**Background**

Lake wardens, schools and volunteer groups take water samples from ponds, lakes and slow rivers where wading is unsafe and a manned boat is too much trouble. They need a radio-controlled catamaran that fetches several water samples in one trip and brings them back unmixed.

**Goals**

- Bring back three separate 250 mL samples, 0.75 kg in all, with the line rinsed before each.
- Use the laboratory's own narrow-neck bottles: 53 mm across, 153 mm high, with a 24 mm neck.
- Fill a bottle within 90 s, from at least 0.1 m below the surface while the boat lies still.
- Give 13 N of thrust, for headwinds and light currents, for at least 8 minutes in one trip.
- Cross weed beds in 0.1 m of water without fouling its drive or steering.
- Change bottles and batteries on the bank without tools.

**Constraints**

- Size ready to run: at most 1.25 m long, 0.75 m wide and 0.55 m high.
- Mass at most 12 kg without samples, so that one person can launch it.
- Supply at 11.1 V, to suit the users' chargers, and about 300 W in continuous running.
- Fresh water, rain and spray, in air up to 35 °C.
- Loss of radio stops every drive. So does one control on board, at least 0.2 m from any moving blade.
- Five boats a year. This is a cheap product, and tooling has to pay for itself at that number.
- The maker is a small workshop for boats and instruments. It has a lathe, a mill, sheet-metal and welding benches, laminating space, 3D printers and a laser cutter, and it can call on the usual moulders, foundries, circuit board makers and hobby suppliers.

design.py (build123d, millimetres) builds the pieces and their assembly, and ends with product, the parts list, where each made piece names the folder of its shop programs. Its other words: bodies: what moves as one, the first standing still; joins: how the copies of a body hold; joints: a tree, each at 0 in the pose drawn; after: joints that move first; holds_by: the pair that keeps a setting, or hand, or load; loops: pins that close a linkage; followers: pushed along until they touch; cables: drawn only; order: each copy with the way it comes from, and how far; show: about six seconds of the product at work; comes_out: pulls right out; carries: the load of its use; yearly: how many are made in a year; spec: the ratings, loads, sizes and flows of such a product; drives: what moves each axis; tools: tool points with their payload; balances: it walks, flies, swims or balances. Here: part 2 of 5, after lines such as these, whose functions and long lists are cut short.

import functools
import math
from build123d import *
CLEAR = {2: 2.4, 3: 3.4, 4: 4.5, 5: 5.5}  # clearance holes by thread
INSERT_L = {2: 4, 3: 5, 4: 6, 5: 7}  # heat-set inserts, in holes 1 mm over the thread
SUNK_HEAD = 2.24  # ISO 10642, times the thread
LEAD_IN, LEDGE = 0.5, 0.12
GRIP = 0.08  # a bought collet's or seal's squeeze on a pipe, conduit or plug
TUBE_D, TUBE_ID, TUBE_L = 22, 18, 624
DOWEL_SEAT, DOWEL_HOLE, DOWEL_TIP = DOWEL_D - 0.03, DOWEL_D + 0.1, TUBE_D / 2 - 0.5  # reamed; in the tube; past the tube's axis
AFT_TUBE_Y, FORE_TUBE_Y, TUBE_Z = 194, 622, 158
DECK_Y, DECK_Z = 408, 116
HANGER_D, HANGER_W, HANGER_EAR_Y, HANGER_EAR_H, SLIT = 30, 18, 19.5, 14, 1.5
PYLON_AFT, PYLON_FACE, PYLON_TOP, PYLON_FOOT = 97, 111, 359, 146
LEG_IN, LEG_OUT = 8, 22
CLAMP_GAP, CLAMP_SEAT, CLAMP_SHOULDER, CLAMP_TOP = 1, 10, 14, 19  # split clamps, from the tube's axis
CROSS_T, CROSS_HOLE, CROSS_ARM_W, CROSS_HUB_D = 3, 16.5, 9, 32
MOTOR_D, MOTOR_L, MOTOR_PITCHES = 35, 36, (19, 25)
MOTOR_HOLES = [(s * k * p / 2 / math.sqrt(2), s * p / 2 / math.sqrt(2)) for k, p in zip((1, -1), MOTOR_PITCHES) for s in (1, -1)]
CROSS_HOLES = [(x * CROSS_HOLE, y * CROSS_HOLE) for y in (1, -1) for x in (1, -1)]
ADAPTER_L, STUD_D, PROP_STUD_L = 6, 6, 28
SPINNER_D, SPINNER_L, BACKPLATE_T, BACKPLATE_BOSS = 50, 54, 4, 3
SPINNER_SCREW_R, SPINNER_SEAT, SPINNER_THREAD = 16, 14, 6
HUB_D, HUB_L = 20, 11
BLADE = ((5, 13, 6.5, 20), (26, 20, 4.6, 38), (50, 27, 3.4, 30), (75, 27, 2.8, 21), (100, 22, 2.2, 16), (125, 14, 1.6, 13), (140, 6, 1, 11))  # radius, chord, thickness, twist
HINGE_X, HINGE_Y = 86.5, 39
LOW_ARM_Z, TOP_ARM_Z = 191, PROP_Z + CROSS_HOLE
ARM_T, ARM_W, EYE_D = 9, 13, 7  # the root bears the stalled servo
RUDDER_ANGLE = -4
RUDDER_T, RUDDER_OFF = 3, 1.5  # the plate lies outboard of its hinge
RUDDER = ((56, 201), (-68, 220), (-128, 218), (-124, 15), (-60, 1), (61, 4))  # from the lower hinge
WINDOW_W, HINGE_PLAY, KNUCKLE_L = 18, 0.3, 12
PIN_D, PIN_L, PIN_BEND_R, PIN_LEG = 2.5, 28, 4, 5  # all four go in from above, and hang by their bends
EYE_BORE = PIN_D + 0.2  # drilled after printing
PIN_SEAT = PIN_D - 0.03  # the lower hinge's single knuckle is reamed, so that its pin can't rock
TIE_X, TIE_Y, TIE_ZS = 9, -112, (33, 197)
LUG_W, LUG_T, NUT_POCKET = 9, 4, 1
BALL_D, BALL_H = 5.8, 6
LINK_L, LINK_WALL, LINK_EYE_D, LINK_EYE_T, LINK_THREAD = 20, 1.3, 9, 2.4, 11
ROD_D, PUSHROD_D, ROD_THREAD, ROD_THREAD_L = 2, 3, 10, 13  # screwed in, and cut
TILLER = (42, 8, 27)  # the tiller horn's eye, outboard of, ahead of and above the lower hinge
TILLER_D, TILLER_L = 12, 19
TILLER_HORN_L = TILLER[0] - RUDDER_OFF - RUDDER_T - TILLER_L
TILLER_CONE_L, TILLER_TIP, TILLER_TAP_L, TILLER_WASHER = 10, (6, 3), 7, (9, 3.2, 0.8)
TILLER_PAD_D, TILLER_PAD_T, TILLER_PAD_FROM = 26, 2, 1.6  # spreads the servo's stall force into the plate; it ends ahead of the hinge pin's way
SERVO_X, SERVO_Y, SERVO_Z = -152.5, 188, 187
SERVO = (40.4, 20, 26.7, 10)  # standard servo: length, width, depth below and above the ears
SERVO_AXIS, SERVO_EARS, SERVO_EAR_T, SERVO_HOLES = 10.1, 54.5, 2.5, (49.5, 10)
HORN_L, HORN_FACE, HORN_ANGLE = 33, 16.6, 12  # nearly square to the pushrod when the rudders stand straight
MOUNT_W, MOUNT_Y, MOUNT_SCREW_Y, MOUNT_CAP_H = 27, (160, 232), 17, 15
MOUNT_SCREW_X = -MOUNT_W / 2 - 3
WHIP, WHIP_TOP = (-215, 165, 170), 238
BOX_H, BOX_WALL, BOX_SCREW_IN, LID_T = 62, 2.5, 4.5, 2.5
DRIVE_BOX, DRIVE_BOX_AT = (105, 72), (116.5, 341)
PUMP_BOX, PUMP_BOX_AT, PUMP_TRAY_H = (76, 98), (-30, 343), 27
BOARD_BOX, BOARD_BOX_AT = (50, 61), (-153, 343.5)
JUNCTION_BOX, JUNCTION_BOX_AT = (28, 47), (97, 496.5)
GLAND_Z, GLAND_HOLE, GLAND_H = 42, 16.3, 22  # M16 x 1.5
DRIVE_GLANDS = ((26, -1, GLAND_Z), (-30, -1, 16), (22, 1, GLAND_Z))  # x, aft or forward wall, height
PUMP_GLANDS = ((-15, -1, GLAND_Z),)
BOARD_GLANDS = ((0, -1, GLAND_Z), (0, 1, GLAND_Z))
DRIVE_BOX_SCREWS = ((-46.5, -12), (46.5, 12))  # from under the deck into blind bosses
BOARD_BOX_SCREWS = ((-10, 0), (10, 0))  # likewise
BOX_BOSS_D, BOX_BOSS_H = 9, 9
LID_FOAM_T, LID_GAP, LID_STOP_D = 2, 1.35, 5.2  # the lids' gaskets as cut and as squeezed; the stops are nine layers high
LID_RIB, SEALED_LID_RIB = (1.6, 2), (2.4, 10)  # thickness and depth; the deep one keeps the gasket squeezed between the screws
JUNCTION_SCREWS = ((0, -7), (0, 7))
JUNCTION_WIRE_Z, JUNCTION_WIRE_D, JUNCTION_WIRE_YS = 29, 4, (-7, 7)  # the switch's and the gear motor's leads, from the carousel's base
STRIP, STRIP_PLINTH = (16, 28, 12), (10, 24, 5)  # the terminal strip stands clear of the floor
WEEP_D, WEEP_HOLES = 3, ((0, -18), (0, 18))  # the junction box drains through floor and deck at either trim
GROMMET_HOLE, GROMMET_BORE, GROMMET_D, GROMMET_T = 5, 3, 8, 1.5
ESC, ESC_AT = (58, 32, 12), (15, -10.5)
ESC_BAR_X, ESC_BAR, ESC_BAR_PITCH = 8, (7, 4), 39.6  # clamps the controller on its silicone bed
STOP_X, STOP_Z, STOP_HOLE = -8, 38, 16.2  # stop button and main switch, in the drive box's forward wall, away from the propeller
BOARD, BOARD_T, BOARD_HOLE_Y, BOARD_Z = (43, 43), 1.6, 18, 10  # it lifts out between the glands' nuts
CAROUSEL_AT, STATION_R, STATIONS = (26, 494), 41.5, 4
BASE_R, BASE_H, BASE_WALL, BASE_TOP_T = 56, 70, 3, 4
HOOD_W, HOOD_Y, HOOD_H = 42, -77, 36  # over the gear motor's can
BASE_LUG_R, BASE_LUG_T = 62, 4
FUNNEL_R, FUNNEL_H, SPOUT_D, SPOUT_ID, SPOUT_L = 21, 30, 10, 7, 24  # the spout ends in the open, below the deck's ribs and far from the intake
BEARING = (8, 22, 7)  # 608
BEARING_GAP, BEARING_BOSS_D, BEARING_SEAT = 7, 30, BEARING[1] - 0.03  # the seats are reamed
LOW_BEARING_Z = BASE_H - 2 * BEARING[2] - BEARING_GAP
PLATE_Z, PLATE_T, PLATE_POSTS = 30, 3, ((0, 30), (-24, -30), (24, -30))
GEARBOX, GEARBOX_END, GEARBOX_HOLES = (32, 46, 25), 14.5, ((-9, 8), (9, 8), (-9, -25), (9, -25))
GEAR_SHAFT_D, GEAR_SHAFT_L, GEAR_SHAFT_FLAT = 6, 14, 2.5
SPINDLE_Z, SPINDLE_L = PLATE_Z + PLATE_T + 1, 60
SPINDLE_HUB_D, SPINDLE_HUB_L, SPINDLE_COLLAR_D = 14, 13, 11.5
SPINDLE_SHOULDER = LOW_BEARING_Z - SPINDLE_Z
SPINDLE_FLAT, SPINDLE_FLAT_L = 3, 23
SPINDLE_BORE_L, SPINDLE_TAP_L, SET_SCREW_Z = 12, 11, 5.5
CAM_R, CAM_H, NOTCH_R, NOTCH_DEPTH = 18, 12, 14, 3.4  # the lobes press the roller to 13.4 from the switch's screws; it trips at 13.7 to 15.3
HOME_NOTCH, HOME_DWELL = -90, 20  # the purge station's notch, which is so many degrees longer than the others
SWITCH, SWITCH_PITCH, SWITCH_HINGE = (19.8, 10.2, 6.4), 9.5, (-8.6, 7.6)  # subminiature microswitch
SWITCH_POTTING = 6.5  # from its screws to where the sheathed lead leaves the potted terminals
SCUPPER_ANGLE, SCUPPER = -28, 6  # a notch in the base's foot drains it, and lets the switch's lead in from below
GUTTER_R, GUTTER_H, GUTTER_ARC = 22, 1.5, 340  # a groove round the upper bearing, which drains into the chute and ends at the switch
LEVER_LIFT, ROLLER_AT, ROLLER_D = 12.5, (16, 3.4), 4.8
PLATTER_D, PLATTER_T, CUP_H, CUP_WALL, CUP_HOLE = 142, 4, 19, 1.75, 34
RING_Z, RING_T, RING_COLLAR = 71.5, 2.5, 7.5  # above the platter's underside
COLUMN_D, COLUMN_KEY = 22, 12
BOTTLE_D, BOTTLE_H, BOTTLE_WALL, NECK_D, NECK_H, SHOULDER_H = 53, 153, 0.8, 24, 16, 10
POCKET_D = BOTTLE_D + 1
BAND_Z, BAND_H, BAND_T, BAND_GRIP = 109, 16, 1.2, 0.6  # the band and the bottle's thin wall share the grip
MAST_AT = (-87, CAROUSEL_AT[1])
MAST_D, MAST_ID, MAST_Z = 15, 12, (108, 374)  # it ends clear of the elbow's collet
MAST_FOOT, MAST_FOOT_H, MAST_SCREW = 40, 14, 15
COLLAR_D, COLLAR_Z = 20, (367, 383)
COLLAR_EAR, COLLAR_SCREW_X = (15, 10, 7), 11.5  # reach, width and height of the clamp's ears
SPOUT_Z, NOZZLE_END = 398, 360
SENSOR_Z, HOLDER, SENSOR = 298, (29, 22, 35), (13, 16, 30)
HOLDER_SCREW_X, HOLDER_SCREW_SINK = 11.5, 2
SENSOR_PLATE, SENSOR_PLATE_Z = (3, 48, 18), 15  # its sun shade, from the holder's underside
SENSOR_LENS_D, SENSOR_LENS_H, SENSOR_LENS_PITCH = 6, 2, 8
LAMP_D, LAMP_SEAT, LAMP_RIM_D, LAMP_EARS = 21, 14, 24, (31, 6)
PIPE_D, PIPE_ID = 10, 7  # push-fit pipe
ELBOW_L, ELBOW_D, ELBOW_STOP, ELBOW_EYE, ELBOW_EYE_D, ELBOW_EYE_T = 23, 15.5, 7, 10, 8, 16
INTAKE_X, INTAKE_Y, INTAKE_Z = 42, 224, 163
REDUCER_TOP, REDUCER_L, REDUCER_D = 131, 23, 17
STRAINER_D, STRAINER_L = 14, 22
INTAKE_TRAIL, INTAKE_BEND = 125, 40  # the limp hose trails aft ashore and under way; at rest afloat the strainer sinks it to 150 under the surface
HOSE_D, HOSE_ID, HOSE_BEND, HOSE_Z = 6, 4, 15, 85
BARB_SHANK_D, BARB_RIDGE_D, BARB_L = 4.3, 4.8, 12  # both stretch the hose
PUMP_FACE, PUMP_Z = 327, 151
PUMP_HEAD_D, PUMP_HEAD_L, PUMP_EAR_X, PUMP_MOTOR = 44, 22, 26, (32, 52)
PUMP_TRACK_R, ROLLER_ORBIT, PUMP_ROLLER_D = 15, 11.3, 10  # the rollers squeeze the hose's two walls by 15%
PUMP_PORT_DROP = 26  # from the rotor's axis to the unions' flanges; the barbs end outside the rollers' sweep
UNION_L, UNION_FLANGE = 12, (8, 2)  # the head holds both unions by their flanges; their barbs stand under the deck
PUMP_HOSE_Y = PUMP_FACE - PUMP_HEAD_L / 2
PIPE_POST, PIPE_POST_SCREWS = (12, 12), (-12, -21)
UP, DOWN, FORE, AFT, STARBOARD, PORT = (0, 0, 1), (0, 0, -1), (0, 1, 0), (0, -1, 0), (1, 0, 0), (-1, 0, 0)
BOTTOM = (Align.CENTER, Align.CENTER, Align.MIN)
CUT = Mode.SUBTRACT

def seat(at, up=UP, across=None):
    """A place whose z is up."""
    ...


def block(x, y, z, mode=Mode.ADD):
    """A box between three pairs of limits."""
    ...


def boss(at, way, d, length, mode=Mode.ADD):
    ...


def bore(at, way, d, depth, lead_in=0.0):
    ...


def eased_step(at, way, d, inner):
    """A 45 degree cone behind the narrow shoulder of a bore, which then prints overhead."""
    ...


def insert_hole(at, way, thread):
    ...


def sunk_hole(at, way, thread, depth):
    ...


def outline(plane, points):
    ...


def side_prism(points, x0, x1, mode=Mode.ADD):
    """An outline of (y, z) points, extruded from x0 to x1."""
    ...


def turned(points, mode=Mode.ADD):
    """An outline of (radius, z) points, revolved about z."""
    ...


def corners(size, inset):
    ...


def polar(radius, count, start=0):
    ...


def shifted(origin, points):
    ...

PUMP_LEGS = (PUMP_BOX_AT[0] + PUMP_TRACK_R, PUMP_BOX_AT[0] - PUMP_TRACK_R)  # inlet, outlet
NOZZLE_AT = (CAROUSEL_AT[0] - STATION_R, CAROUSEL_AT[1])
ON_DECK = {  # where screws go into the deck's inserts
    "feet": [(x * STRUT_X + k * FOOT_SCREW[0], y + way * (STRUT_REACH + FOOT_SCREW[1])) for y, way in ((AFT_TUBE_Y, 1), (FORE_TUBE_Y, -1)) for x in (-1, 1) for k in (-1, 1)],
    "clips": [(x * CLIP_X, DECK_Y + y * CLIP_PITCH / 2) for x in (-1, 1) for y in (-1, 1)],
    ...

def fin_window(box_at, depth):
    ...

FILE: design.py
def make_motor_cross():
    with BuildPart() as part:
        with BuildSketch() as cross:
            Circle(CROSS_HUB_D / 2)
            for angle in (45, -45):
                SlotCenterToCenter(2 * math.sqrt(2) * CROSS_HOLE, CROSS_ARM_W, rotation=angle)
            fillet(cross.vertices().filter_by(lambda v: abs(math.hypot(v.X, v.Y) - CROSS_HUB_D / 2) < 0.01), 3)
            Circle(4.5, mode=CUT)
            with Locations(*CROSS_HOLES, *MOTOR_HOLES):
                Circle(CLEAR[3] / 2, mode=CUT)
        extrude(amount=CROSS_T)
    return part.part


def make_motor_stator():
    with BuildPart() as part:
        turned([(2.1, 0), (MOTOR_D / 2 - 1, 0), (MOTOR_D / 2, 1), (MOTOR_D / 2, 5), (5, 5), (5, 30), (2.1, 30)])
        for x, y in MOTOR_HOLES:
            bore((x, y, 0), UP, 3, 5)
    return part.part


def make_motor_windings():
    with BuildPart() as part:
        turned([(5, 6.5), (13, 6.5), (14, 9), (14, 27), (13, 29.5), (5, 29.5)])
        with PolarLocations(11.5, 12):
            Box(8, 1.2, 2 * MOTOR_L, mode=CUT)
    return part.part


def make_motor_bell():
    top = MOTOR_L + ADAPTER_L
    with BuildPart() as part:
        turned([(0, -1), (2, -1), (2, 30.2), (4, 30.2), (4, 33), (14.4, 33), (14.4, 5.5), (MOTOR_D / 2, 5.5), (MOTOR_D / 2, MOTOR_L - 3), (MOTOR_D / 2 - 3, MOTOR_L), (8, MOTOR_L),
                (8, top), (STUD_D / 2, top), (STUD_D / 2, top + PROP_STUD_L - LEAD_IN), (STUD_D / 2 - LEAD_IN, top + PROP_STUD_L), (0, top + PROP_STUD_L)])
        for x, y in polar(11.2, 6):  # cooling windows
            bore((x, y, MOTOR_L), DOWN, 5.5, 3)
        with PolarLocations(0, 6):  # they open to the side as well, clear of the spinner
            block((11.2, MOTOR_D), (-4.5, 4.5), (MOTOR_L - 6, MOTOR_L), CUT)
    return part.part


def make_spinner_plate():
    with BuildPart() as part:
        turned([(STUD_D / 2 + 0.05, 0), (SPINNER_D / 2, 0), (SPINNER_D / 2, BACKPLATE_T), (HUB_D / 2, BACKPLATE_T), (HUB_D / 2, BACKPLATE_T + BACKPLATE_BOSS), (STUD_D / 2 + 0.05, BACKPLATE_T + BACKPLATE_BOSS)])
        for y in (-SPINNER_SCREW_R, SPINNER_SCREW_R):
            boss((0, y, BACKPLATE_T), DOWN, 7, SPINNER_THREAD)
            bore((0, y, BACKPLATE_T), DOWN, 3, SPINNER_THREAD)
    return part.part


def ogive(radius, length):
    with BuildSketch(Plane.XZ) as profile:
        with BuildLine():
            ThreePointArc((radius, 0), (0.74 * radius, length / 2), (0.6, length))
            Polyline((0.6, length), (0, length), (0, 0), (radius, 0))
        make_face()
    return profile.sketch


def make_spinner_cone():
    with BuildPart() as room:
        revolve(ogive(SPINNER_D / 2 - 1.6, SPINNER_L - 4), Axis.Z)
        for y in (-SPINNER_SCREW_R, SPINNER_SCREW_R):
            bore((0, y, 0), UP, 9, SPINNER_L)
    with BuildPart() as part:
        revolve(ogive(SPINNER_D / 2, SPINNER_L), Axis.Z)
        add(room.part, mode=CUT)
        block((-SPINNER_D, SPINNER_D), (-9, 9), (0, BACKPLATE_BOSS + HUB_L + 2), CUT)  # the blades come out here
        for y in (-SPINNER_SCREW_R, SPINNER_SCREW_R):
            bore((0, y, 0), UP, CLEAR[3], SPINNER_SEAT)
            bore((0, y, SPINNER_SEAT), UP, 6, SPINNER_L)
    return part.part


def blade_section(radius, chord, thickness, twist):
    with BuildSketch(Plane((radius, 0, HUB_L / 2), x_dir=FORE, z_dir=STARBOARD).rotated((twist, 0, 0))) as section:
        with BuildLine():
            ThreePointArc((-chord / 2, 0), (0, 0.65 * thickness), (chord / 2, 0))
            ThreePointArc((chord / 2, 0), (0, -0.35 * thickness), (-chord / 2, 0))
        make_face()
    return section.sketch


def make_propeller():
    with BuildPart() as blade:
        loft([blade_section(*row) for row in BLADE])
    with BuildPart() as part:
        with Locations(Rot(0, 0, 90)):
            Cylinder(HUB_D / 2, HUB_L, align=BOTTOM)
        for angle in (0, 180):
            add(blade.part, rotation=(0, 0, angle))
        bore((0, 0, 0), UP, STUD_D + 0.1, HUB_L)
    return part.part


# ================================================================ steering
def make_rudder_arm():
    """The origin is on the pylon's aft face."""
    eye = Vector(HINGE_X, HINGE_Y - PYLON_AFT)
    across = Vector(-eye.Y, eye.X - LEG_OUT).normalized() * (EYE_D / 2 - 0.8)
    wing = [(LEG_OUT + 3, 0), tuple(eye + across)[:2], tuple(eye - across)[:2], (LEG_OUT - 1, -ARM_W)]
    with BuildPart() as part:
        with BuildSketch():
            Polygon(*reversed(wing), *[(-x, y) for x, y in wing], align=None)
            with Locations((eye.X, eye.Y), (-eye.X, eye.Y)):
                Circle(EYE_D / 2)
        extrude(amount=ARM_T / 2, both=True)
        for side in (-1, 1):
            bore((side * eye.X, eye.Y, ARM_T / 2), DOWN, EYE_BORE, ARM_T, 0.3)
            bore((side * CROSS_HOLE, -ARM_W, 0), FORE, 4, INSERT_L[3])
            bore((side * CROSS_HOLE, -ARM_W, 0), FORE, CLEAR[3], ARM_W)
    return part.part


KNUCKLE_GAP = ARM_T / 2 + HINGE_PLAY
HINGE_ZS = (0, TOP_ARM_Z - LOW_ARM_Z)


@functools.cache
def make_starboard_rudder():
    """The origin is on the hinge's axis, level with the lower arm."""
    with BuildPart() as part:
        with BuildSketch(Plane.YZ.offset(RUDDER_OFF)) as plate:
            Polygon(*RUDDER, align=None)
            fillet(plate.vertices(), 2)
        extrude(amount=RUDDER_T, dir=STARBOARD)
        knuckles = [z + KNUCKLE_GAP for z in HINGE_ZS] + [HINGE_ZS[1] - KNUCKLE_GAP - KNUCKLE_L]
        for z in knuckles:
            boss((0, 0, z), UP, EYE_D, KNUCKLE_L)
            block((0, RUDDER_OFF + 1), (-EYE_D / 2, EYE_D / 2), (z, z + KNUCKLE_L))
            bore((0, 0, z + KNUCKLE_L), DOWN, PIN_SEAT if z == knuckles[0] else PIN_D + 0.3, KNUCKLE_L, LEAD_IN)
        for z in HINGE_ZS:
            block((-EYE_D, EYE_D), (-WINDOW_W / 2, WINDOW_W / 2), (z - KNUCKLE_GAP, z + KNUCKLE_GAP), CUT)
        for z in TIE_ZS:  # lugs for the tie rods
            top = z - BALL_H / 2
            block((-TIE_X, RUDDER_OFF), (TIE_Y - LUG_W / 2, TIE_Y + LUG_W / 2), (top - LUG_T, top))
            boss((-TIE_X, TIE_Y, top), DOWN, LUG_W, LUG_T)
            block((RUDDER_OFF - 2, RUDDER_OFF), (TIE_Y - LUG_W / 2 - 1.5, TIE_Y + LUG_W / 2 + 1.5), (top - LUG_T - 3, top + 3))
            bore((-TIE_X, TIE_Y, top), DOWN, 2.2, LUG_T)
            with BuildSketch(Plane((-TIE_X, TIE_Y, top - LUG_T))):
                RegularPolygon(2.1, 6, major_radius=False)
            extrude(amount=NUT_POCKET, mode=CUT)
    return part.part


def make_port_rudder():
    with BuildPart() as pad:
        with Locations(seat((-RUDDER_OFF, *TILLER[1:]), STARBOARD)):
            Cone(TILLER_PAD_D / 2, TILLER_PAD_D / 2 - TILLER_PAD_T, TILLER_PAD_T, align=BOTTOM)
        split(bisect_by=Plane.XZ.offset(-TILLER_PAD_FROM), keep=Keep.BOTTOM)
    with BuildPart() as part:
        add(mirror(make_starboard_rudder(), Plane.YZ, mode=Mode.PRIVATE))
        add(pad.part)
        bore((TILLER_PAD_T - RUDDER_OFF, *TILLER[1:]), PORT, CLEAR[3], RUDDER_T + TILLER_PAD_T)
    return part.part


def make_hinge_pin():
    with BuildPart() as part:
        with BuildLine(Plane.YZ):
            Line((0, -PIN_L), (0, 0))
            RadiusArc((0, 0), (-PIN_BEND_R, PIN_BEND_R), -PIN_BEND_R)
            Line((-PIN_BEND_R, PIN_BEND_R), (-PIN_BEND_R - PIN_LEG, PIN_BEND_R))
        with BuildSketch(Plane.XY.offset(-PIN_L)):
            Circle(PIN_D / 2)
        sweep()
    return part.part


def make_tiller_post():
    with BuildPart() as part:
        Cylinder(TILLER_D / 2, TILLER_L, align=BOTTOM)
        chamfer(part.edges().group_by(Axis.Z)[-1], LEAD_IN)
        bore((0, 0, 0), UP, CLEAR[3], TILLER_L)  # one screw through rudder, post and horn keeps its layers pressed together
    return part.part


def ball_link(rod_d):
    """The ball's centre is the origin; the shank points to +x."""
    with BuildPart() as part:
        Cylinder(LINK_EYE_D / 2, LINK_EYE_T)
        block((0, 7), (-1.8, 1.8), (-LINK_EYE_T / 2, LINK_EYE_T / 2))
        boss((6.5, 0, 0), STARBOARD, rod_d + 2 * LINK_WALL, LINK_L - 6.5)
        Sphere(BALL_D / 2 + 0.03, mode=CUT)
        bore((LINK_L, 0, 0), PORT, rod_d, LINK_THREAD)
    return part.part


def make_link_ball():
    with BuildPart() as part:
        Sphere(BALL_D / 2)
        Cylinder(1.9, BALL_H)
        Cylinder(1.02, BALL_H, mode=CUT)
    return part.part


def make_tiller_horn():
    """Stands on the post, along z. Its eye lies along x, parallel to the rudder's hinge, so that the link spins on its ball."""
    width, thickness = TILLER_TIP
    with BuildPart() as part:
        turned([(0, 0), (TILLER_D / 2, 0), (TILLER_D / 2, 1), (width / 2 + 0.5, TILLER_CONE_L), (0, TILLER_CONE_L)])
        block((-thickness / 2, thickness / 2), (-width / 2, width / 2), (TILLER_CONE_L, TILLER_HORN_L))
        boss((-thickness / 2, 0, TILLER_HORN_L), STARBOARD, width, thickness)
        bore((-thickness / 2, 0, TILLER_HORN_L), STARBOARD, 2, thickness)
        bore((0, 0, 0), UP, 3, TILLER_TAP_L)
    return part.part


def link_rod(d, length):
    with BuildPart() as part:
        Cylinder(d / 2, length, align=BOTTOM)
    return part.part


RUDDER_PLACES = [Pos(side * HINGE_X, HINGE_Y, LOW_ARM_Z) * Rot(0, 0, RUDDER_ANGLE) for side in (-1, 1)]
SERVO_PLACE = seat((SERVO_X, SERVO_Y, SERVO_Z), STARBOARD, AFT)
HORN_PLACE = SERVO_PLACE * Rot(0, 0, -90 - HORN_ANGLE)
HORN_BALL = (HORN_PLACE * Pos(HORN_L, 0, HORN_FACE + BALL_H / 2)).position
TILLER_EYE = RUDDER_PLACES[0] * Pos(-TILLER[0], *TILLER[1:])
TILLER_BALL = (TILLER_EYE * Pos(0, 0, (TILLER_TIP[1] + BALL_H) / 2)).position
TIE_ROD_L = 2 * (HINGE_X - TIE_X - LINK_L + ROD_THREAD)
PUSHROD_L = math.floor((HORN_BALL - TILLER_BALL).length - 2 * (LINK_L - ROD_THREAD))


def make_tie_rod():
    return link_rod(ROD_D, TIE_ROD_L)


def make_pushrod():
    return link_rod(PUSHROD_D, PUSHROD_L)


SERVO_MID = SERVO_AXIS - SERVO[0] / 2
SERVO_SCREWS = shifted((SERVO_MID, 0), corners(SERVO_HOLES, 0))


def make_servo_case():
    length, width, below, above = SERVO
    with BuildPart() as part:
        with BuildSketch(Plane.XY.offset(-below)):
            with Locations((SERVO_MID, 0)):
                RectangleRounded(length, width, 1.5)
        extrude(amount=below + above)
        with BuildSketch():
            with Locations((SERVO_MID, 0)):
                RectangleRounded(SERVO_EARS, width - 1, 1.5)
            with Locations(*SERVO_SCREWS):
                Circle(2, mode=CUT)
        extrude(amount=SERVO_EAR_T)
        boss((0, 0, above), UP, 13, 1.6)
        boss((-8, 0, above), UP, 10, 1.6)
        bore((0, 0, above + 1.6), DOWN, 6, 6)
        for z in (5 - below, -3):  # seams of the three-part case
            with BuildSketch(Plane((SERVO_MID, 0, z))):
                Rectangle(length + 1, width + 1)
                RectangleRounded(length - 0.6, width - 0.6, 1.2, mode=CUT)
            extrude(amount=0.4, mode=CUT)
        for x, y in shifted((SERVO_MID, 0), corners(SERVO, 3)):  # its four screws
            bore((x, y, -below), UP, 4, 1.5)
            boss((x, y, 0.3 - below), UP, 3.2, 1.2)
    return part.part


def make_servo_output():
    with BuildPart() as part:
        boss((0, 0, SERVO[3] - 4.4), UP, 5.9, 9.8)  # 25-tooth spline
        bore((0, 0, SERVO[3] + 5.4), DOWN, 3, 6)
    return part.part


def make_servo_horn():
    with BuildPart() as part:
        with BuildSketch(Plane.XY.offset(HORN_FACE)):
            Polygon((0, -4.5), (HORN_L, -3), (HORN_L, 3), (0, 4.5), align=None)
            with Locations((HORN_L, 0)):
                Circle(3)
        extrude(amount=-3)
        boss((0, 0, HORN_FACE), DOWN, 11, 4.5)
        bore((0, 0, SERVO[3] + 5.4), DOWN, 5.9, 4)
        bore((0, 0, HORN_FACE), DOWN, 3.2, 2)
        bore((HORN_L, 0, HORN_FACE), DOWN, 2, 3)
    return part.part


def make_servo_mount():
    """The origin is on the aft tube's axis, in the face that the servo's ears lie on."""
    bed, case = SERVO_Z - SERVO[1] / 2 - TUBE_Z, SERVO_Y - SERVO_MID - AFT_TUBE_Y
    aft, fore = (y - AFT_TUBE_Y for y in MOUNT_Y)
    whip = Vector(WHIP) - Vector(SERVO_X, AFT_TUBE_Y, TUBE_Z)
    with BuildPart() as part:
        side_prism([(aft, CLAMP_GAP / 2), (fore, CLAMP_GAP / 2), (fore, bed - 4), (fore - 4, bed), (aft + 4, bed), (aft, bed - 4)], -MOUNT_W, 0)
        for way in (-1, 1):
            block((-10, 0), (case + way * (SERVO[0] / 2 + 0.25), case + way * (SERVO[0] / 2 + 9.5)), (bed - 1, bed + SERVO[1]))
        block((whip.X - 5, -MOUNT_W), (whip.Y - 5, whip.Y + 5), (whip.Z - 10, whip.Z))  # arm for the whip
        bore(whip, DOWN, 4.2, 10)
        bore((MOUNT_SCREW_X, 0, 0), UP, DOWEL_SEAT, bed)
        bore((-MOUNT_W, 0, 0), STARBOARD, TUBE_D, MOUNT_W)
        for y in (-MOUNT_SCREW_Y, MOUNT_SCREW_Y):
            bore((MOUNT_SCREW_X, y, 0), UP, CLEAR[4], bed)
            bore((MOUNT_SCREW_X, y, CLAMP_SEAT), UP, 8, bed)
        for x, z in SERVO_SCREWS:
            insert_hole((0, SERVO_Y - x - AFT_TUBE_Y, SERVO_Z + z - TUBE_Z), PORT, 3)
    return part.part


def make_servo_cap():
    half = MOUNT_SCREW_Y + 8
    with BuildPart() as part:
        side_prism([(-half, -CLAMP_GAP / 2), (-half, 3 - MOUNT_CAP_H), (3 - half, -MOUNT_CAP_H), (half - 3, -MOUNT_CAP_H), (half, 3 - MOUNT_CAP_H), (half, -CLAMP_GAP / 2)], -MOUNT_W, 0)
        bore((-MOUNT_W, 0, 0), STARBOARD, TUBE_D, MOUNT_W)
        for y in (-MOUNT_SCREW_Y, MOUNT_SCREW_Y):
            insert_hole((MOUNT_SCREW_X, y, -CLAMP_GAP / 2), DOWN, 4)
    return part.part


def make_whip():
    with BuildPart() as part:
        height = WHIP_TOP - WHIP[2]
        turned([(0, -10), (2, -10), (2, 0), (3.5, 0), (3.5, 4), (1.4, 8), (1.4, height - 18), (2.6, height - 17), (2.6, height - 1), (1.6, height), (0, height)])
    return part.part


# ================================================================ boxes; the origin is under the middle of each
SEALED_H = BOX_H - LID_T - LID_GAP


def box_rim(size, plane=Plane.XY, holes=0.0):
    """The section of a box's walls and corner posts."""
    with BuildSketch(plane) as room:
        Rectangle(size[0] - 2 * BOX_WALL, size[1] - 2 * BOX_WALL)
        with Locations(*corners(size, 2.5)):
            RectangleRounded(12, 12, 3.5, mode=CUT)
    with BuildSketch(plane) as rim:
        RectangleRounded(*size, 1.5)
        add(room.sketch_local, mode=CUT)
        if holes:
            with Locations(*corners(size, BOX_SCREW_IN)):
                Circle(holes / 2, mode=CUT)
    return rim.sketch


def lid_holes(size, height):
    for x, y in corners(size, BOX_SCREW_IN):
        insert_hole((x, y, height), DOWN, 3)


def box_tub(size, height, floor_screws, lidded=True):
    extrude(box_rim(size), height)
    block((1 - size[0] / 2, size[0] / 2 - 1), (1 - size[1] / 2, size[1] / 2 - 1), (0, BOX_WALL))
    if lidded:
        lid_holes(size, height)
    for x, y in floor_screws:
        bore((x, y, 0), UP, CLEAR[3], BOX_WALL)


def sealed_tub(size, deck_screws, glands):
    """No screw passes its floor: the inserts stand in blind bosses."""
    box_tub(size, SEALED_H, [])
    gland_holes(size, glands)
    for x, y in deck_screws:
        boss((x, y, 0), UP, BOX_BOSS_D, BOX_BOSS_H)
        insert_hole((x, y, 0), UP, 3)


def gland_holes(size, glands):
    for x, way, z in glands:
        bore((x, way * size[1] / 2, z), (0, -way, 0), GLAND_HOLE, BOX_WALL)


ESC_BAR_SCREWS = [(ESC_BAR_X, ESC_AT[1] + side * ESC_BAR_PITCH / 2) for side in (-1, 1)]


def make_drive_box():
    with BuildPart() as part:
        sealed_tub(DRIVE_BOX, DRIVE_BOX_SCREWS, DRIVE_GLANDS)
        bore((STOP_X, DRIVE_BOX[1] / 2, STOP_Z), AFT, STOP_HOLE, BOX_WALL)
        fin_window((0, 0), BOX_WALL)  # the speed controller is bedded in silicone all round it
        top = BOX_WALL + ESC[2]
        for side, (x, y) in zip((-1, 1), ESC_BAR_SCREWS):  # posts that locate the controller and carry its bar
            block((x - 5, x + 5), (ESC_AT[1] + side * (ESC[1] / 2 + 0.2), y + side * 4.5), (1, top))
            insert_hole((x, y, top), DOWN, 3)
    return part.part


def make_controller_bar():
    with BuildPart() as part:
        with BuildSketch():
            RectangleRounded(ESC_BAR[0], ESC_BAR_PITCH + 6, 1.5)
            with GridLocations(0, ESC_BAR_PITCH, 1, 2):
                Circle(CLEAR[3] / 2, mode=CUT)
        extrude(amount=ESC_BAR[1])
    return part.part


def make_board_box():
    with BuildPart() as part:
        sealed_tub(BOARD_BOX, BOARD_BOX_SCREWS, BOARD_GLANDS)
        for y in (-BOARD_HOLE_Y, BOARD_HOLE_Y):
            boss((0, y, 1), UP, 7.5, BOARD_Z - 1)
            insert_hole((0, y, BOARD_Z), DOWN, 3)
        for side in (-1, 1):  # ledges under the board's side edges
            block((side * (BOARD[0] / 2 - 1), side * (BOARD_BOX[0] / 2 - 1)), (-18, 18), (1, BOARD_Z))
    return part.part


GROMMET_SINK = BOX_WALL - GROMMET_T
GROMMETS = [seat((0, GROMMET_SINK - JUNCTION_BOX[1] / 2, JUNCTION_WIRE_Z), AFT), *(seat((GROMMET_SINK - JUNCTION_BOX[0] / 2, y, JUNCTION_WIRE_Z), PORT) for y in JUNCTION_WIRE_YS)]


def make_junction_box():
    """Every lead rises to a grommet of its own, and what water still gets in runs out below the terminals."""
    with BuildPart() as part:
        box_tub(JUNCTION_BOX, SEALED_H, [])
        with Locations((0, 0, BOX_WALL)):
            Box(*STRIP_PLINTH, align=BOTTOM)
            block((0, JUNCTION_BOX[0] / 2 - 1), (-1, 1), (0, STRIP_PLINTH[2]))  # rib to the wall
        for x, y in JUNCTION_SCREWS:
            bore((x, y, 0), UP, CLEAR[3], BOX_WALL + STRIP_PLINTH[2])
        for x, y in WEEP_HOLES:
            bore((x, y, BOX_WALL), DOWN, WEEP_D, BOX_WALL, LEAD_IN)
        with Locations(*GROMMETS):
            bore((0, 0, 0), DOWN, GROMMET_HOLE, GROMMET_T)
            bore((0, 0, 0), UP, GROMMET_D + 1, GROMMET_SINK)
    return part.part


def box_lip(size, play, mode):
    """The pump tray's lip, which locates the walls above it."""
    w, l = size[0] / 2 - BOX_WALL, size[1] / 2 - BOX_WALL
    for side in (-1, 1):
        block((side * w, side * (w + 1.1 + play)), (8 - l - play, l - 8 + play), (PUMP_TRAY_H - 1, PUMP_TRAY_H + 2 + play), mode)
        block((8 - w - play, w - 8 + play), (side * l, side * (l + 1.1 + play)), (PUMP_TRAY_H - 1, PUMP_TRAY_H + 2 + play), mode)


def make_pump_tray():
    with BuildPart() as part:
        box_tub(PUMP_BOX, PUMP_TRAY_H, shifted((-PUMP_BOX_AT[0], -PUMP_BOX_AT[1]), ON_DECK["pump"]), lidded=False)
        box_lip(PUMP_BOX, 0, Mode.ADD)
        for x in (-PUMP_TRACK_R, PUMP_TRACK_R):  # the hose passes here, and a leak drains
            bore((x, PUMP_HOSE_Y - PUMP_BOX_AT[1], 0), UP, HOSE_D + 3, BOX_WALL)
    return part.part


def make_pump_box():
    with BuildPart() as part:
        extrude(box_rim(PUMP_BOX, Plane.XY.offset(PUMP_TRAY_H)), BOX_H - LID_T - PUMP_TRAY_H)
        lid_holes(PUMP_BOX, BOX_H - LID_T)
        box_lip(PUMP_BOX, 0.25, CUT)
        gland_holes(PUMP_BOX, PUMP_GLANDS)
    return part.part


def lid(size, gap=0.0):
    width, length, (rib, depth) = size[0] - 2 * BOX_WALL - 0.8, size[1] - 18, SEALED_LID_RIB if gap else LID_RIB
    with BuildPart() as part:
        with BuildSketch():
            RectangleRounded(*size, 1.5)
        extrude(amount=LID_T)
        chamfer(part.edges().group_by(Axis.Z)[-1], LEAD_IN)
        with BuildSketch():  # a rib inside locates and stiffens it
            RectangleRounded(width, length, 1)
            RectangleRounded(width - 2 * rib, length - 2 * rib, 1, mode=CUT)
        extrude(amount=-depth)
        for x, y in corners(size, BOX_SCREW_IN):
            if gap:
                boss((x, y, 0), DOWN, LID_STOP_D, gap)  # the screw clamps through it, and it sets the gasket's squeeze
            bore((x, y, -gap), UP, CLEAR[3], LID_T + gap)
    return part.part


def make_drive_lid():
    return lid(DRIVE_BOX, LID_GAP)


def make_board_lid():
    return lid(BOARD_BOX, LID_GAP)


def make_pump_lid():
    return lid(PUMP_BOX)


def make_junction_lid():
    return lid(JUNCTION_BOX, LID_GAP)


def lid_gasket(size):
    with BuildPart() as part:
        extrude(box_rim(size, holes=LID_STOP_D + 0.2), LID_FOAM_T)
    return part.part


def make_drive_gasket():
    return lid_gasket(DRIVE_BOX)


def make_board_gasket():
    return lid_gasket(BOARD_BOX)


def make_junction_gasket():
    return lid_gasket(JUNCTION_BOX)


def make_sampler_board():
    with BuildPart() as part:
        with BuildSketch():
            RectangleRounded(*BOARD, 2)
            with GridLocations(0, 2 * BOARD_HOLE_Y, 1, 2):
                Circle(1.6, mode=CUT)
        extrude(amount=BOARD_T)
    return part.part


# ================================================================ carousel; origins are on its axis
ROLLER = (Pos(*SWITCH_HINGE) * Rot(0, 0, LEVER_LIFT) * Pos(*ROLLER_AT)).position
SWITCH_ON_BASE = Pos(CAM_R - NOTCH_DEPTH + ROLLER_D / 2, 0, BASE_H) * Rot(0, 0, 90) * Pos(-ROLLER.X, -ROLLER.Y)
SWITCH_SCREWS = [(SWITCH_ON_BASE * Pos(x, 0)).position for x in (-SWITCH_PITCH / 2, SWITCH_PITCH / 2)]
SWITCH_LEAD = (SWITCH_ON_BASE * Pos(0, -SWITCH_POTTING, SWITCH[2] / 2)).position


def base_shape(inset, top):
    boss((0, 0, 0), UP, 2 * (BASE_R - inset), top)
    side_prism([(0, 0), (0, top), (6 - BASE_R + inset, top), (HOOD_Y + inset, HOOD_H - inset / 2), (HOOD_Y + inset, 0)], inset - HOOD_W / 2, HOOD_W / 2 - inset)

def make_carousel_base():
    under, neck = BASE_H - BASE_TOP_T, BASE_H - FUNNEL_H
    with BuildPart() as room:
        base_shape(BASE_WALL, under)
    with BuildPart() as part:
        base_shape(0, BASE_H)
        with PolarLocations(0, 4, 45):  # lugs, gusseted so that they print
            add(base_lug())
        add(room.part, mode=CUT)
        boss((0, 0, LOW_BEARING_Z), UP, BEARING_BOSS_D, under - LOW_BEARING_Z + 1)
        for x, y in PLATE_POSTS:
            boss((x, y, PLATE_Z + PLATE_T), UP, 9, under - PLATE_Z - PLATE_T + 1)
            with Locations(seat((0, 0, LOW_BEARING_Z), UP, (x, y, 0))):  # rib from the bearings' boss to the wall
                block((0, BASE_R - 1), (-1.2, 1.2), (0, under - LOW_BEARING_Z + 1))
            insert_hole((x, y, PLATE_Z + PLATE_T), UP, 3)
        for at in SWITCH_SCREWS:
            boss(at, DOWN, 7, 8)
            insert_hole(at, DOWN, 2)
        with Locations((-STATION_R, 0, neck)):  # purge chute
            Cone(SPOUT_D / 2 + 1, FUNNEL_R + 2, FUNNEL_H, align=BOTTOM)
            boss((0, 0, 0), DOWN, SPOUT_D, neck + SPOUT_L - LEAD_IN)
            with Locations((0, 0, -neck - SPOUT_L)):
                Cone(SPOUT_D / 2 - LEAD_IN, SPOUT_D / 2, LEAD_IN, align=BOTTOM)
            block((STATION_R - BASE_R + 1, 0), (-1, 1), (-neck, FUNNEL_H - 2))
            Cone(SPOUT_ID / 2, FUNNEL_R, FUNNEL_H, align=BOTTOM, mode=CUT)
            bore((0, 0, 0), DOWN, SPOUT_ID, neck + SPOUT_L)
        bore((0, 0, BASE_H), DOWN, BEARING_SEAT, BEARING[2], LEAD_IN)
        bore((0, 0, LOW_BEARING_Z), UP, BEARING_SEAT, BEARING[2], LEAD_IN)
        bore((0, 0, LOW_BEARING_Z), UP, BEARING[1] - 3, BASE_H)
        eased_step((0, 0, BASE_H - BEARING[2]), DOWN, BEARING_SEAT, BEARING[1] - 3)
        eased_step((0, 0, LOW_BEARING_Z + BEARING[2]), UP, BEARING_SEAT, BEARING[1] - 3)
        gutter = outline(Plane.XZ, [(GUTTER_R - GUTTER_H, BASE_H), (GUTTER_R, BASE_H - GUTTER_H), (GUTTER_R + GUTTER_H, BASE_H)])
        revolve(gutter.rotate(Axis.Z, 180 - GUTTER_ARC / 2), Axis.Z, GUTTER_ARC, mode=CUT)
        with Locations(Rot(0, 0, SCUPPER_ANGLE)):
            block((BASE_R - 2 * BASE_WALL, BASE_R + 1), (-SCUPPER / 2, SCUPPER / 2), (0, SCUPPER), CUT)
        for y in JUNCTION_WIRE_YS:
            bore((BASE_R, JUNCTION_BOX_AT[1] - CAROUSEL_AT[1] + y, JUNCTION_WIRE_Z), PORT, JUNCTION_WIRE_D, 2 * BASE_WALL)
    return part.part


def base_lug():
    with BuildPart() as lug:
        side_prism([(BASE_R - 2, 0), (BASE_LUG_R + 5, 0), (BASE_LUG_R + 5, BASE_LUG_T), (BASE_R - 2, BASE_LUG_T + 16)], -6, 6)
        sunk_hole((0, BASE_LUG_R, BASE_LUG_T), DOWN, 3, BASE_LUG_T)
        bore((0, BASE_LUG_R, BASE_LUG_T), UP, SUNK_HEAD * 3, 16)
    return lug.part


def make_gear_plate():
    with BuildPart() as part:
        with BuildSketch() as plate:
            Polygon((-30, -36), (30, -36), (30, -20), (13, 36), (-13, 36), (-30, -20), align=None)
            fillet(plate.vertices(), 5)
            Circle(5.5, mode=CUT)
            with Locations(*PLATE_POSTS, *GEARBOX_HOLES):
                Circle(CLEAR[3] / 2, mode=CUT)
        extrude(amount=PLATE_T)
    return part.part


def make_gear_motor():
    w, l, h = GEARBOX
    back = GEARBOX_END - l
    with BuildPart() as part:
        block((-w / 2, w / 2), (back, GEARBOX_END), (-h, 0))
        fillet(part.edges().filter_by(Axis.Z), 3)
        boss((0, back, -h / 2), AFT, 24.4, 31)
        boss((0, back - 31, -h / 2), AFT, 10, 2.4)
        for x in (-8, 8):  # solder tags
            block((x - 0.25, x + 0.25), (back - 31, back - 36), (-h / 2 - 1.4, -h / 2 + 1.4))
        boss((0, 0, 0), UP, 10, 0.8)
        bore((0, 0, 0.8), DOWN, GEAR_SHAFT_D + 0.1, h - 2)
        for x, y in GEARBOX_HOLES:
            bore((x, y, 0), DOWN, 3, 6)
    return part.part


def make_gear_motor_shaft():
    with BuildPart() as part:
        boss((0, 0, 2.8 - GEARBOX[2]), UP, GEAR_SHAFT_D, GEAR_SHAFT_L + GEARBOX[2] - 2.8)
        chamfer(part.edges().group_by(Axis.Z)[-1], 0.4)
        block((GEAR_SHAFT_FLAT, GEAR_SHAFT_D), (-GEAR_SHAFT_D, GEAR_SHAFT_D), (3, GEAR_SHAFT_L), CUT)
    return part.part


JOURNAL_D, SPINDLE_BORE_D, TAP_DRILL_D, TAP_DRILL_L = BEARING[0] - 0.01, GEAR_SHAFT_D + 0.02, 3.3, SPINDLE_TAP_L + 3
CENTRE_D = 4.4  # 60 degree centre in the mouth of the thread
POINT = math.tan(math.radians(31))  # a drill's point, per radius


def make_spindle():
    r, hub, collar, c = JOURNAL_D / 2, SPINDLE_HUB_D / 2, SPINDLE_COLLAR_D / 2, LEAD_IN
    hole, tap, top = SPINDLE_BORE_D / 2, TAP_DRILL_D / 2, SPINDLE_L
    with BuildPart() as part:
        turned([(0, SPINDLE_BORE_L + hole * POINT), (hole, SPINDLE_BORE_L), (hole, c), (hole + c, 0), (hub - c, 0), (hub, c), (hub, SPINDLE_HUB_L), (collar, SPINDLE_HUB_L), (collar, SPINDLE_SHOULDER),
                (r, SPINDLE_SHOULDER), (r, top - c), (r - c, top), (CENTRE_D / 2, top), (2, top - (CENTRE_D / 2 - 2) * math.sqrt(3)), (2, top - SPINDLE_TAP_L), (tap, top - SPINDLE_TAP_L), (tap, top - TAP_DRILL_L), (0, top - TAP_DRILL_L - tap * POINT)])
        block((SPINDLE_FLAT, hub), (-hub, hub), (top - SPINDLE_FLAT_L, top), CUT)
        bore((0, 0, SET_SCREW_Z), STARBOARD, 3, hub)
    return part.part


SPACER_D, SPACER_ID = 12, 8.2


def make_bearing_spacer():
    return tube(SPACER_D, SPACER_ID, BEARING_GAP)


def spindle_socket(z, depth):
    with BuildSketch(Plane.XY.offset(z)) as socket:
        Circle(BEARING[0] / 2 + 0.1)
        with Locations((SPINDLE_FLAT + 0.1, 0)):
            Rectangle(BEARING[0], BEARING[0] + 1, align=(Align.MIN, Align.CENTER), mode=CUT)
    extrude(socket.sketch, depth, mode=CUT)


def make_index_cam():
    """Its drip edge keeps spilled water from the bearing."""
    with BuildPart() as part:
        turned([(0, 0), (6, 0), (6, 3), (CAM_R - 5, 3), (CAM_R - 5, 1), (CAM_R, 1), (CAM_R, CAM_H), (0, CAM_H)])
        with BuildSketch():
            orbit = CAM_R - NOTCH_DEPTH + NOTCH_R
            with Locations(*polar(orbit, STATIONS, HOME_NOTCH)[1:]):
                Circle(NOTCH_R)
            SlotArc(Edge.make_circle(orbit, start_angle=HOME_NOTCH - HOME_DWELL, end_angle=HOME_NOTCH), 2 * NOTCH_R)
        extrude(amount=CAM_H - 4, mode=CUT)
        bore((0, 0, 0), UP, BEARING[0] + 0.2, 1.5)
        spindle_socket(0, CAM_H)
    return part.part


def make_platter():
    with BuildPart() as part:
        Cylinder(PLATTER_D / 2, PLATTER_T, align=BOTTOM)
        chamfer(part.edges().group_by(Axis.Z)[0], LEAD_IN)
        boss((0, 0, 0), UP, COLUMN_D, RING_Z)
        with Locations((0, 0, RING_Z)):
            Box(COLUMN_KEY, COLUMN_KEY, RING_T - 0.2, align=BOTTOM)
        for x, y in polar(STATION_R, STATIONS):
            boss((x, y, PLATTER_T), UP, POCKET_D + 2 * CUP_WALL, CUP_H - PLATTER_T)
            bore((x, y, CUP_H), DOWN, POCKET_D, CUP_H - PLATTER_T, LEAD_IN)
            bore((x, y, 0), UP, CUP_HOLE, PLATTER_T)
        depth = SPINDLE_Z + SPINDLE_L - BASE_H - CAM_H + 1
        spindle_socket(0, depth)
        eased_step((0, 0, depth), UP, BEARING[0] + 0.2, CLEAR[4])
        bore((0, 0, 0), UP, CLEAR[4], RING_Z + RING_T)
    return part.part


def make_ring_plate():
    with BuildPart() as part:
        Cylinder(PLATTER_D / 2, RING_T, align=BOTTOM)
        Box(COLUMN_KEY + 0.3, COLUMN_KEY + 0.3, RING_T, align=BOTTOM, mode=CUT)
        for x, y in polar(STATION_R, STATIONS):
            boss((x, y, 0), DOWN, POCKET_D + 2 * CUP_WALL, RING_COLLAR)
            bore((x, y, RING_T), DOWN, POCKET_D, RING_T + RING_COLLAR, LEAD_IN)
    return part.part


def bottle_profile(inset, floor):
    r, neck, shoulder = BOTTLE_D / 2 - inset, NECK_D / 2 - 1.6 * inset, BOTTLE_H - NECK_H - inset
    with BuildSketch(Plane.XZ) as profile:
        Polygon((0, floor), (r, floor), (r, shoulder - SHOULDER_H + 3), (neck, shoulder), (neck, BOTTLE_H), (0, BOTTLE_H), align=None)
        fillet(profile.vertices().group_by(Axis.X)[-1].sort_by(Axis.Y)[-1], 7 - inset)
        if floor >= 0:
            fillet(profile.vertices().group_by(Axis.Y)[0].sort_by(Axis.X)[-1], 4 - inset)
    return profile.sketch


def bottle(bottom):
    with BuildPart() as part:
        revolve(bottle_profile(0, 0), Axis.Z)
        for z in (BOTTLE_H - 4, BOTTLE_H - 8.5):  # neck thread
            turned([(NECK_D / 2 - 0.5, z - 1.6), (NECK_D / 2 + 1.3, z - 0.4), (NECK_D / 2 + 1.3, z + 0.4), (NECK_D / 2 - 0.5, z + 1.6)])
        revolve(bottle_profile(BOTTLE_WALL, BOTTLE_WALL), Axis.Z, mode=CUT)
        if not bottom:
            bore((0, 0, 0), UP, CUP_HOLE - 4, 2)
    return part.part


def make_purge_band():
    with BuildPart() as part:
        Cylinder((BOTTLE_D - BAND_GRIP) / 2 + BAND_T, BAND_H, align=BOTTOM)
        Cylinder((BOTTLE_D - BAND_GRIP) / 2, BAND_H, align=BOTTOM, mode=CUT)
    return part.part


def make_switch_case():
    w, h, t = SWITCH
    with BuildPart() as part:
        block((-w / 2, w / 2), (-SWITCH_POTTING, h - 2.9), (0, t))
        chamfer(part.edges().filter_by(Axis.Z), 0.4)
        for x in (-SWITCH_PITCH / 2, SWITCH_PITCH / 2):
            bore((x, 0, 0), UP, 2.35, t)
        bore((*SWITCH_HINGE, t / 2 - 1.9), UP, 1.3, 3.8)
    return part.part


def make_switch_lever():
    with BuildPart() as part:
        with Locations(Pos(*SWITCH_HINGE, SWITCH[2] / 2) * Rot(0, 0, LEVER_LIFT)):
            Cylinder(0.6, 3.6)
            block((0, ROLLER_AT[0]), (-0.15, 0.15), (-1.8, 1.8))
            block((ROLLER_AT[0] - 1, ROLLER_AT[0] + 1), (-0.15, ROLLER_AT[1]), (-1.8, 1.8))
            with Locations(ROLLER_AT):
                Cylinder(ROLLER_D / 2, 3)
    return part.part


# ================================================================ mast and water line
def make_mast_foot():
    with BuildPart() as part:
        with BuildSketch():
            RectangleRounded(MAST_FOOT, MAST_FOOT, 3)
        extrude(amount=4)
        with BuildSketch(Plane.XY.offset(4)):
            RectangleRounded(MAST_FOOT, MAST_FOOT, 3)
        with BuildSketch(Plane.XY.offset(MAST_FOOT_H)):
            RectangleRounded(MAST_D + 6, MAST_D + 6, 3)
        loft(ruled=True)
        bore((0, 0, MAST_FOOT_H), DOWN, MAST_D + 0.2, MAST_FOOT_H, LEAD_IN)
        for x, y in corners((2 * MAST_SCREW, 2 * MAST_SCREW), 0):
            bore((x, y, 0), UP, CLEAR[3], 4)
            bore((x, y, 4), UP, 6.6, MAST_FOOT_H)
    return part.part


def make_mast_collar():
    """A slit clamp round the elbow, bonded to the mast as it is drawn tight. The elbow's eye lies in the cradle on its ears, which aims the nozzle and keeps the collet free."""
    height, (reach, width, ear) = COLLAR_Z[1] - COLLAR_Z[0], COLLAR_EAR
    lap, eye = MAST_Z[1] - COLLAR_Z[0], SPOUT_Z - ELBOW_EYE - COLLAR_Z[0]
    with BuildPart() as part:
        Cylinder(COLLAR_D / 2, height, align=BOTTOM)
        block((COLLAR_D / 2 - 1.5, reach), (-width / 2, width / 2), (0, eye - 1))
        bore((0, 0, 0), UP, MAST_D + 0.1, height, LEAD_IN)
        bore((0, 0, lap), UP, ELBOW_D + 0.1, eye)
        bore((ELBOW_EYE, -width / 2, eye), FORE, ELBOW_EYE_D, width)
        block((0, reach), (-SLIT / 2, SLIT / 2), (0, eye), CUT)
        bore((COLLAR_SCREW_X, 0, height - ear / 2), AFT, CLEAR[2], width / 2)
        bore((COLLAR_SCREW_X, 0, height - ear / 2), FORE, 3, width / 2)
    return part.part


def make_sensor_holder():
    """One screw across the slit clamps it at the fill height. The sensor is bonded to the aft jaw only."""
    reach, width, height = HOLDER
    with BuildPart() as part:
        boss((0, 0, 0), UP, width, height)
        block((0, reach), (-width / 2, width / 2), (0, height))
        bore((0, 0, 0), UP, MAST_D + 0.1, height, LEAD_IN)
        block((reach - SENSOR[0] + 1, reach), (-SENSOR[1] / 2 - 0.1, SENSOR[1] / 2 + 1), (height - SENSOR[2], height), CUT)
        block((0, reach), (-SLIT / 2, SLIT / 2), (0, height), CUT)
        bore((reach - SENSOR[0] / 2, 0, 0), UP, 5, height)  # the sensor's lead
        bore((HOLDER_SCREW_X, -width / 2, height / 2), FORE, CLEAR[3], width)
        bore((HOLDER_SCREW_X, -width / 2, height / 2), FORE, 6.2, HOLDER_SCREW_SINK)
        bore((HOLDER_SCREW_X, width / 2, height / 2), AFT, 4, INSERT_L[3])
    return part.part


def make_sensor_plate():
    """Shades the sender's and the receiver's lens, which look across the gap at the bottle."""
    with BuildPart() as part:
        add(module(SENSOR_PLATE, 0.8))
        for side in (-1, 1):
            boss((SENSOR_PLATE[0] / 2, 0, (SENSOR_PLATE[2] + side * SENSOR_LENS_PITCH) / 2), STARBOARD, SENSOR_LENS_D, SENSOR_LENS_H)
    return part.part


def make_elbow():
    """Push-fit elbow; its legs leave the origin along +x and -z."""
    with BuildPart() as part:
        Sphere(6.4)
        for way in (Vector(STARBOARD), Vector(DOWN)):
            boss((0, 0, 0), way, 13, ELBOW_L)
            boss(way * 8, way, ELBOW_D, ELBOW_L - 11)
            boss(way * (ELBOW_L - 1.6), way, ELBOW_D - 1, 1.6)  # collet
        boss((ELBOW_EYE, -ELBOW_EYE_T / 2, -ELBOW_EYE), FORE, ELBOW_EYE_D, ELBOW_EYE_T)
        bore((ELBOW_EYE, -ELBOW_EYE_T / 2, -ELBOW_EYE), FORE, 3.2, ELBOW_EYE_T)
        Sphere(PIPE_ID / 2 + 0.1, mode=CUT)
        for way in (Vector(STARBOARD), Vector(DOWN)):
            bore(way * ELBOW_L, -way, PIPE_D - GRIP, ELBOW_L - ELBOW_STOP)
            bore(way * ELBOW_L, -way, PIPE_ID, ELBOW_L)
    return part.part


def make_lamp_saddle():
    """Straddles the mast's elbow; the origin is above the elbow's eye, on the spout's axis."""
    inner, outer = ELBOW_EYE_T / 2, ELBOW_EYE_T / 2 + 5
    with BuildPart() as part:
        with BuildSketch(Plane.XZ):
            Polygon((-5, -ELBOW_EYE), (5, -ELBOW_EYE), (8, LAMP_SEAT - 2), (-8, LAMP_SEAT - 2), align=None)
            with Locations((0, -ELBOW_EYE)):
                Circle(5)
        extrude(amount=outer, both=True)
        boss((0, 0, LAMP_SEAT), DOWN, 2 * outer, 3)
        block((-15, 15), (-inner, inner), (-20, inner), CUT)
        bore((0, -outer, -ELBOW_EYE), FORE, CLEAR[3], outer)
        bore((0, outer, -ELBOW_EYE), AFT, 4, outer)
        bore((0, 0, LAMP_SEAT), DOWN, 4, 5)
        block((-15, 0), (-1.6, 1.6), (inner, LAMP_SEAT - 2.5), CUT)  # way for the lamp's lead
    return part.part


def make_lamp_dome():
    with BuildPart() as part:
        Sphere(LAMP_D / 2, arc_size1=0, align=BOTTOM)
        with BuildSketch():  # rim with two ears
            Circle(LAMP_RIM_D / 2)
            SlotOverall(*LAMP_EARS, rotation=90)
        extrude(amount=-1.5)
        Sphere(LAMP_D / 2 - 1.2, arc_size1=0, align=BOTTOM, mode=CUT)
        Cylinder(LAMP_D / 2 - 1.2, 1.5, align=(Align.CENTER, Align.CENTER, Align.MAX), mode=CUT)
    return part.part


def make_lamp():
    with BuildPart() as part:
        Cylinder(2.5, 8.6, align=BOTTOM)
        fillet(part.edges().group_by(Axis.Z)[-1], 2.4)
        Cylinder(2.9, 1, align=BOTTOM)
        block((-1.5, 1.5), (-0.25, 0.25), (-4, 0))
    return part.part


def make_pipe_post():
    w, l = PIPE_POST
    eye = INTAKE_Z - ELBOW_EYE - DECK_Z
    with BuildPart() as part:
        side_prism([(l / 2, 0), (l / 2, eye), (-l / 2, eye), (-l / 2, 4), (PIPE_POST_SCREWS[-1] - 5, 4), (PIPE_POST_SCREWS[-1] - 5, 0)], -w / 2, w / 2)
        boss((-w / 2, 0, eye), STARBOARD, l, w)
        insert_hole((-w / 2, 0, eye), STARBOARD, 3)
        for y in PIPE_POST_SCREWS:
            bore((0, y, 0), UP, CLEAR[3], 4)
    return part.part


def tube(d, inner, length):
    with BuildPart() as part:
        Cylinder(d / 2, length, align=BOTTOM)
        Cylinder(inner / 2, length, align=BOTTOM, mode=CUT)
    return part.part


REDUCER_SOCKET = ELBOW_L - ELBOW_STOP
RISER_L = INTAKE_Z - ELBOW_STOP - REDUCER_TOP + REDUCER_SOCKET
INTAKE_PIPE_L = PUMP_HOSE_Y - INTAKE_Y - 2 * ELBOW_STOP
SPOUT_ARM_L = NOZZLE_AT[0] - MAST_AT[0] - 2 * ELBOW_STOP
NOZZLE_L = SPOUT_Z - ELBOW_STOP - NOZZLE_END


def make_intake_riser():
    return tube(PIPE_D, PIPE_ID, RISER_L)


def make_intake_pipe():
    return tube(PIPE_D, PIPE_ID, INTAKE_PIPE_L)


def make_spout_arm():
    return tube(PIPE_D, PIPE_ID, SPOUT_ARM_L)


def make_nozzle():
    return tube(PIPE_D, PIPE_ID, NOZZLE_L)


BARB = [(BARB_SHANK_D / 2, 0), (BARB_SHANK_D / 2, 4 - BARB_L), (BARB_RIDGE_D / 2, 4 - BARB_L), (HOSE_ID / 2 - 0.1, -BARB_L), (1.4, -BARB_L)]
STEM_L = REDUCER_SOCKET + 4


def make_hose_stem():
    with BuildPart() as part:
        turned([(3, STEM_L), (PIPE_D / 2, STEM_L), (PIPE_D / 2, 0), *BARB, (1.4, 1), (3, 3)])
    return part.part


def make_reducer():
    r, socket = REDUCER_D / 2, (PIPE_D - GRIP) / 2
    with BuildPart() as part:
        turned([(socket, REDUCER_L), (r, REDUCER_L), (r, 8), (r - 1, 7), (r - 1.5, 2), (r - 4, 0), *BARB, (1.4, 2), (3.5, REDUCER_L - REDUCER_SOCKET), (socket, REDUCER_L - REDUCER_SOCKET)])
    return part.part


def make_strainer():
    """Barb toward -z, like the other fittings."""
    with BuildPart() as part:
        turned([(0, STRAINER_L), (6, STRAINER_L), (STRAINER_D / 2, STRAINER_L - 1), (STRAINER_D / 2, 2), (5, 0), *BARB, (1.4, 3), (5.5, 4), (5.5, STRAINER_L - 3), (0, STRAINER_L - 3)])
        with Locations((0, 0, STRAINER_L / 2 + 0.5)):
            with PolarLocations(6, 12):
                Box(4, 0.8, STRAINER_L - 10, mode=CUT)
    return part.part


def hose(points, d, inner, radius):
    """Straight runs between the points, bent at the radius."""
    with BuildPart() as part:
        with BuildLine() as path:
            FilletPolyline(*points, radius=radius)
        with BuildSketch(Plane(points[0], z_dir=Vector(points[1]) - Vector(points[0]))):
            Circle(d / 2)
            Circle(inner / 2, mode=CUT)
        sweep(path=path.wires()[0])
    return part.part


INLET_STEM_Z, OUTLET_STEM_Z = INTAKE_Z - ELBOW_STOP - STEM_L, SPOUT_Z - ELBOW_STOP - STEM_L


PUMP_PORT_Z = PUMP_Z - PUMP_PORT_DROP


def hose_loop(start, end, level):
    """From one upright barb to another by way of a level run; the origin is at the start."""
    points = (start, (*start[:2], level), (*end[:2], level), end)
    return hose([Vector(p) - Vector(start) for p in points], HOSE_D, HOSE_ID, HOSE_BEND - 0.01)


HOSES = {  # start, end and level; the pump's own short hose is the wear part
    "Suction hose": ((INTAKE_X, PUMP_HOSE_Y, INLET_STEM_Z), (PUMP_LEGS[0], PUMP_HOSE_Y, PUMP_PORT_Z - UNION_L), HOSE_Z),
    "Pump hose": (*((x, PUMP_HOSE_Y, PUMP_PORT_Z) for x in PUMP_LEGS), PUMP_Z + PUMP_TRACK_R),
    "Delivery hose": ((PUMP_LEGS[1], PUMP_HOSE_Y, PUMP_PORT_Z - UNION_L), (*MAST_AT, OUTLET_STEM_Z), HOSE_Z),
}


def make_intake_hose():
    """The origin is at the reducer's barb."""
    drop = REDUCER_TOP - REDUCER_L - STRAINER_D / 2
    return hose([(0, 0, 0), (0, 0, -drop), (0, -INTAKE_TRAIL, -drop)], HOSE_D, HOSE_ID, INTAKE_BEND)


def make_pump_union():
    """A barb at each end; the origin is on top of the flange."""
    flange, t = UNION_FLANGE[0] / 2, UNION_FLANGE[1]
    with BuildPart() as part:
        turned([*((r, -z) for r, z in reversed(BARB)), (flange, 0), (flange, -t), (HOSE_D / 2, -t), (HOSE_D / 2, -UNION_L), *((r, z - UNION_L) for r, z in BARB)])
    return part.part


def make_pump():
    """Peristaltic head and gear motor. The origin is in the mounting face; the head lies toward -y."""
    track = PUMP_TRACK_R + HOSE_D / 2
    with BuildPart() as part:
        boss((0, 0, 0), AFT, PUMP_HEAD_D, PUMP_HEAD_L)
        block((-PUMP_HEAD_D / 2, PUMP_HEAD_D / 2), (-PUMP_HEAD_L, 0), (-PUMP_PORT_DROP - 2 * UNION_FLANGE[1], 0))
        with BuildSketch(Plane.XZ):
            SlotCenterToCenter(2 * PUMP_EAR_X, 9)
        extrude(amount=3)
        boss((0, 0, 0), FORE, *PUMP_MOTOR)
        for side in (-1, 1):
            bore((side * PUMP_EAR_X, 0, 0), AFT, CLEAR[3], 3)
            bore((side * PUMP_TRACK_R, -PUMP_HEAD_L / 2, 0), DOWN, HOSE_D, PUMP_HEAD_D)
            bore((side * PUMP_TRACK_R, -PUMP_HEAD_L / 2, -PUMP_PORT_DROP), DOWN, *UNION_FLANGE)
            block((side * 9 - 1.4, side * 9 + 1.4), (PUMP_MOTOR[1], PUMP_MOTOR[1] + 4), (-0.25, 0.25))  # solder tags
        bore((0, -3, 0), AFT, 2 * track, PUMP_HEAD_L - 6)
        bore((0, -PUMP_HEAD_L + 1, 0), FORE, 4.1, PUMP_HEAD_L + 10)
    return part.part
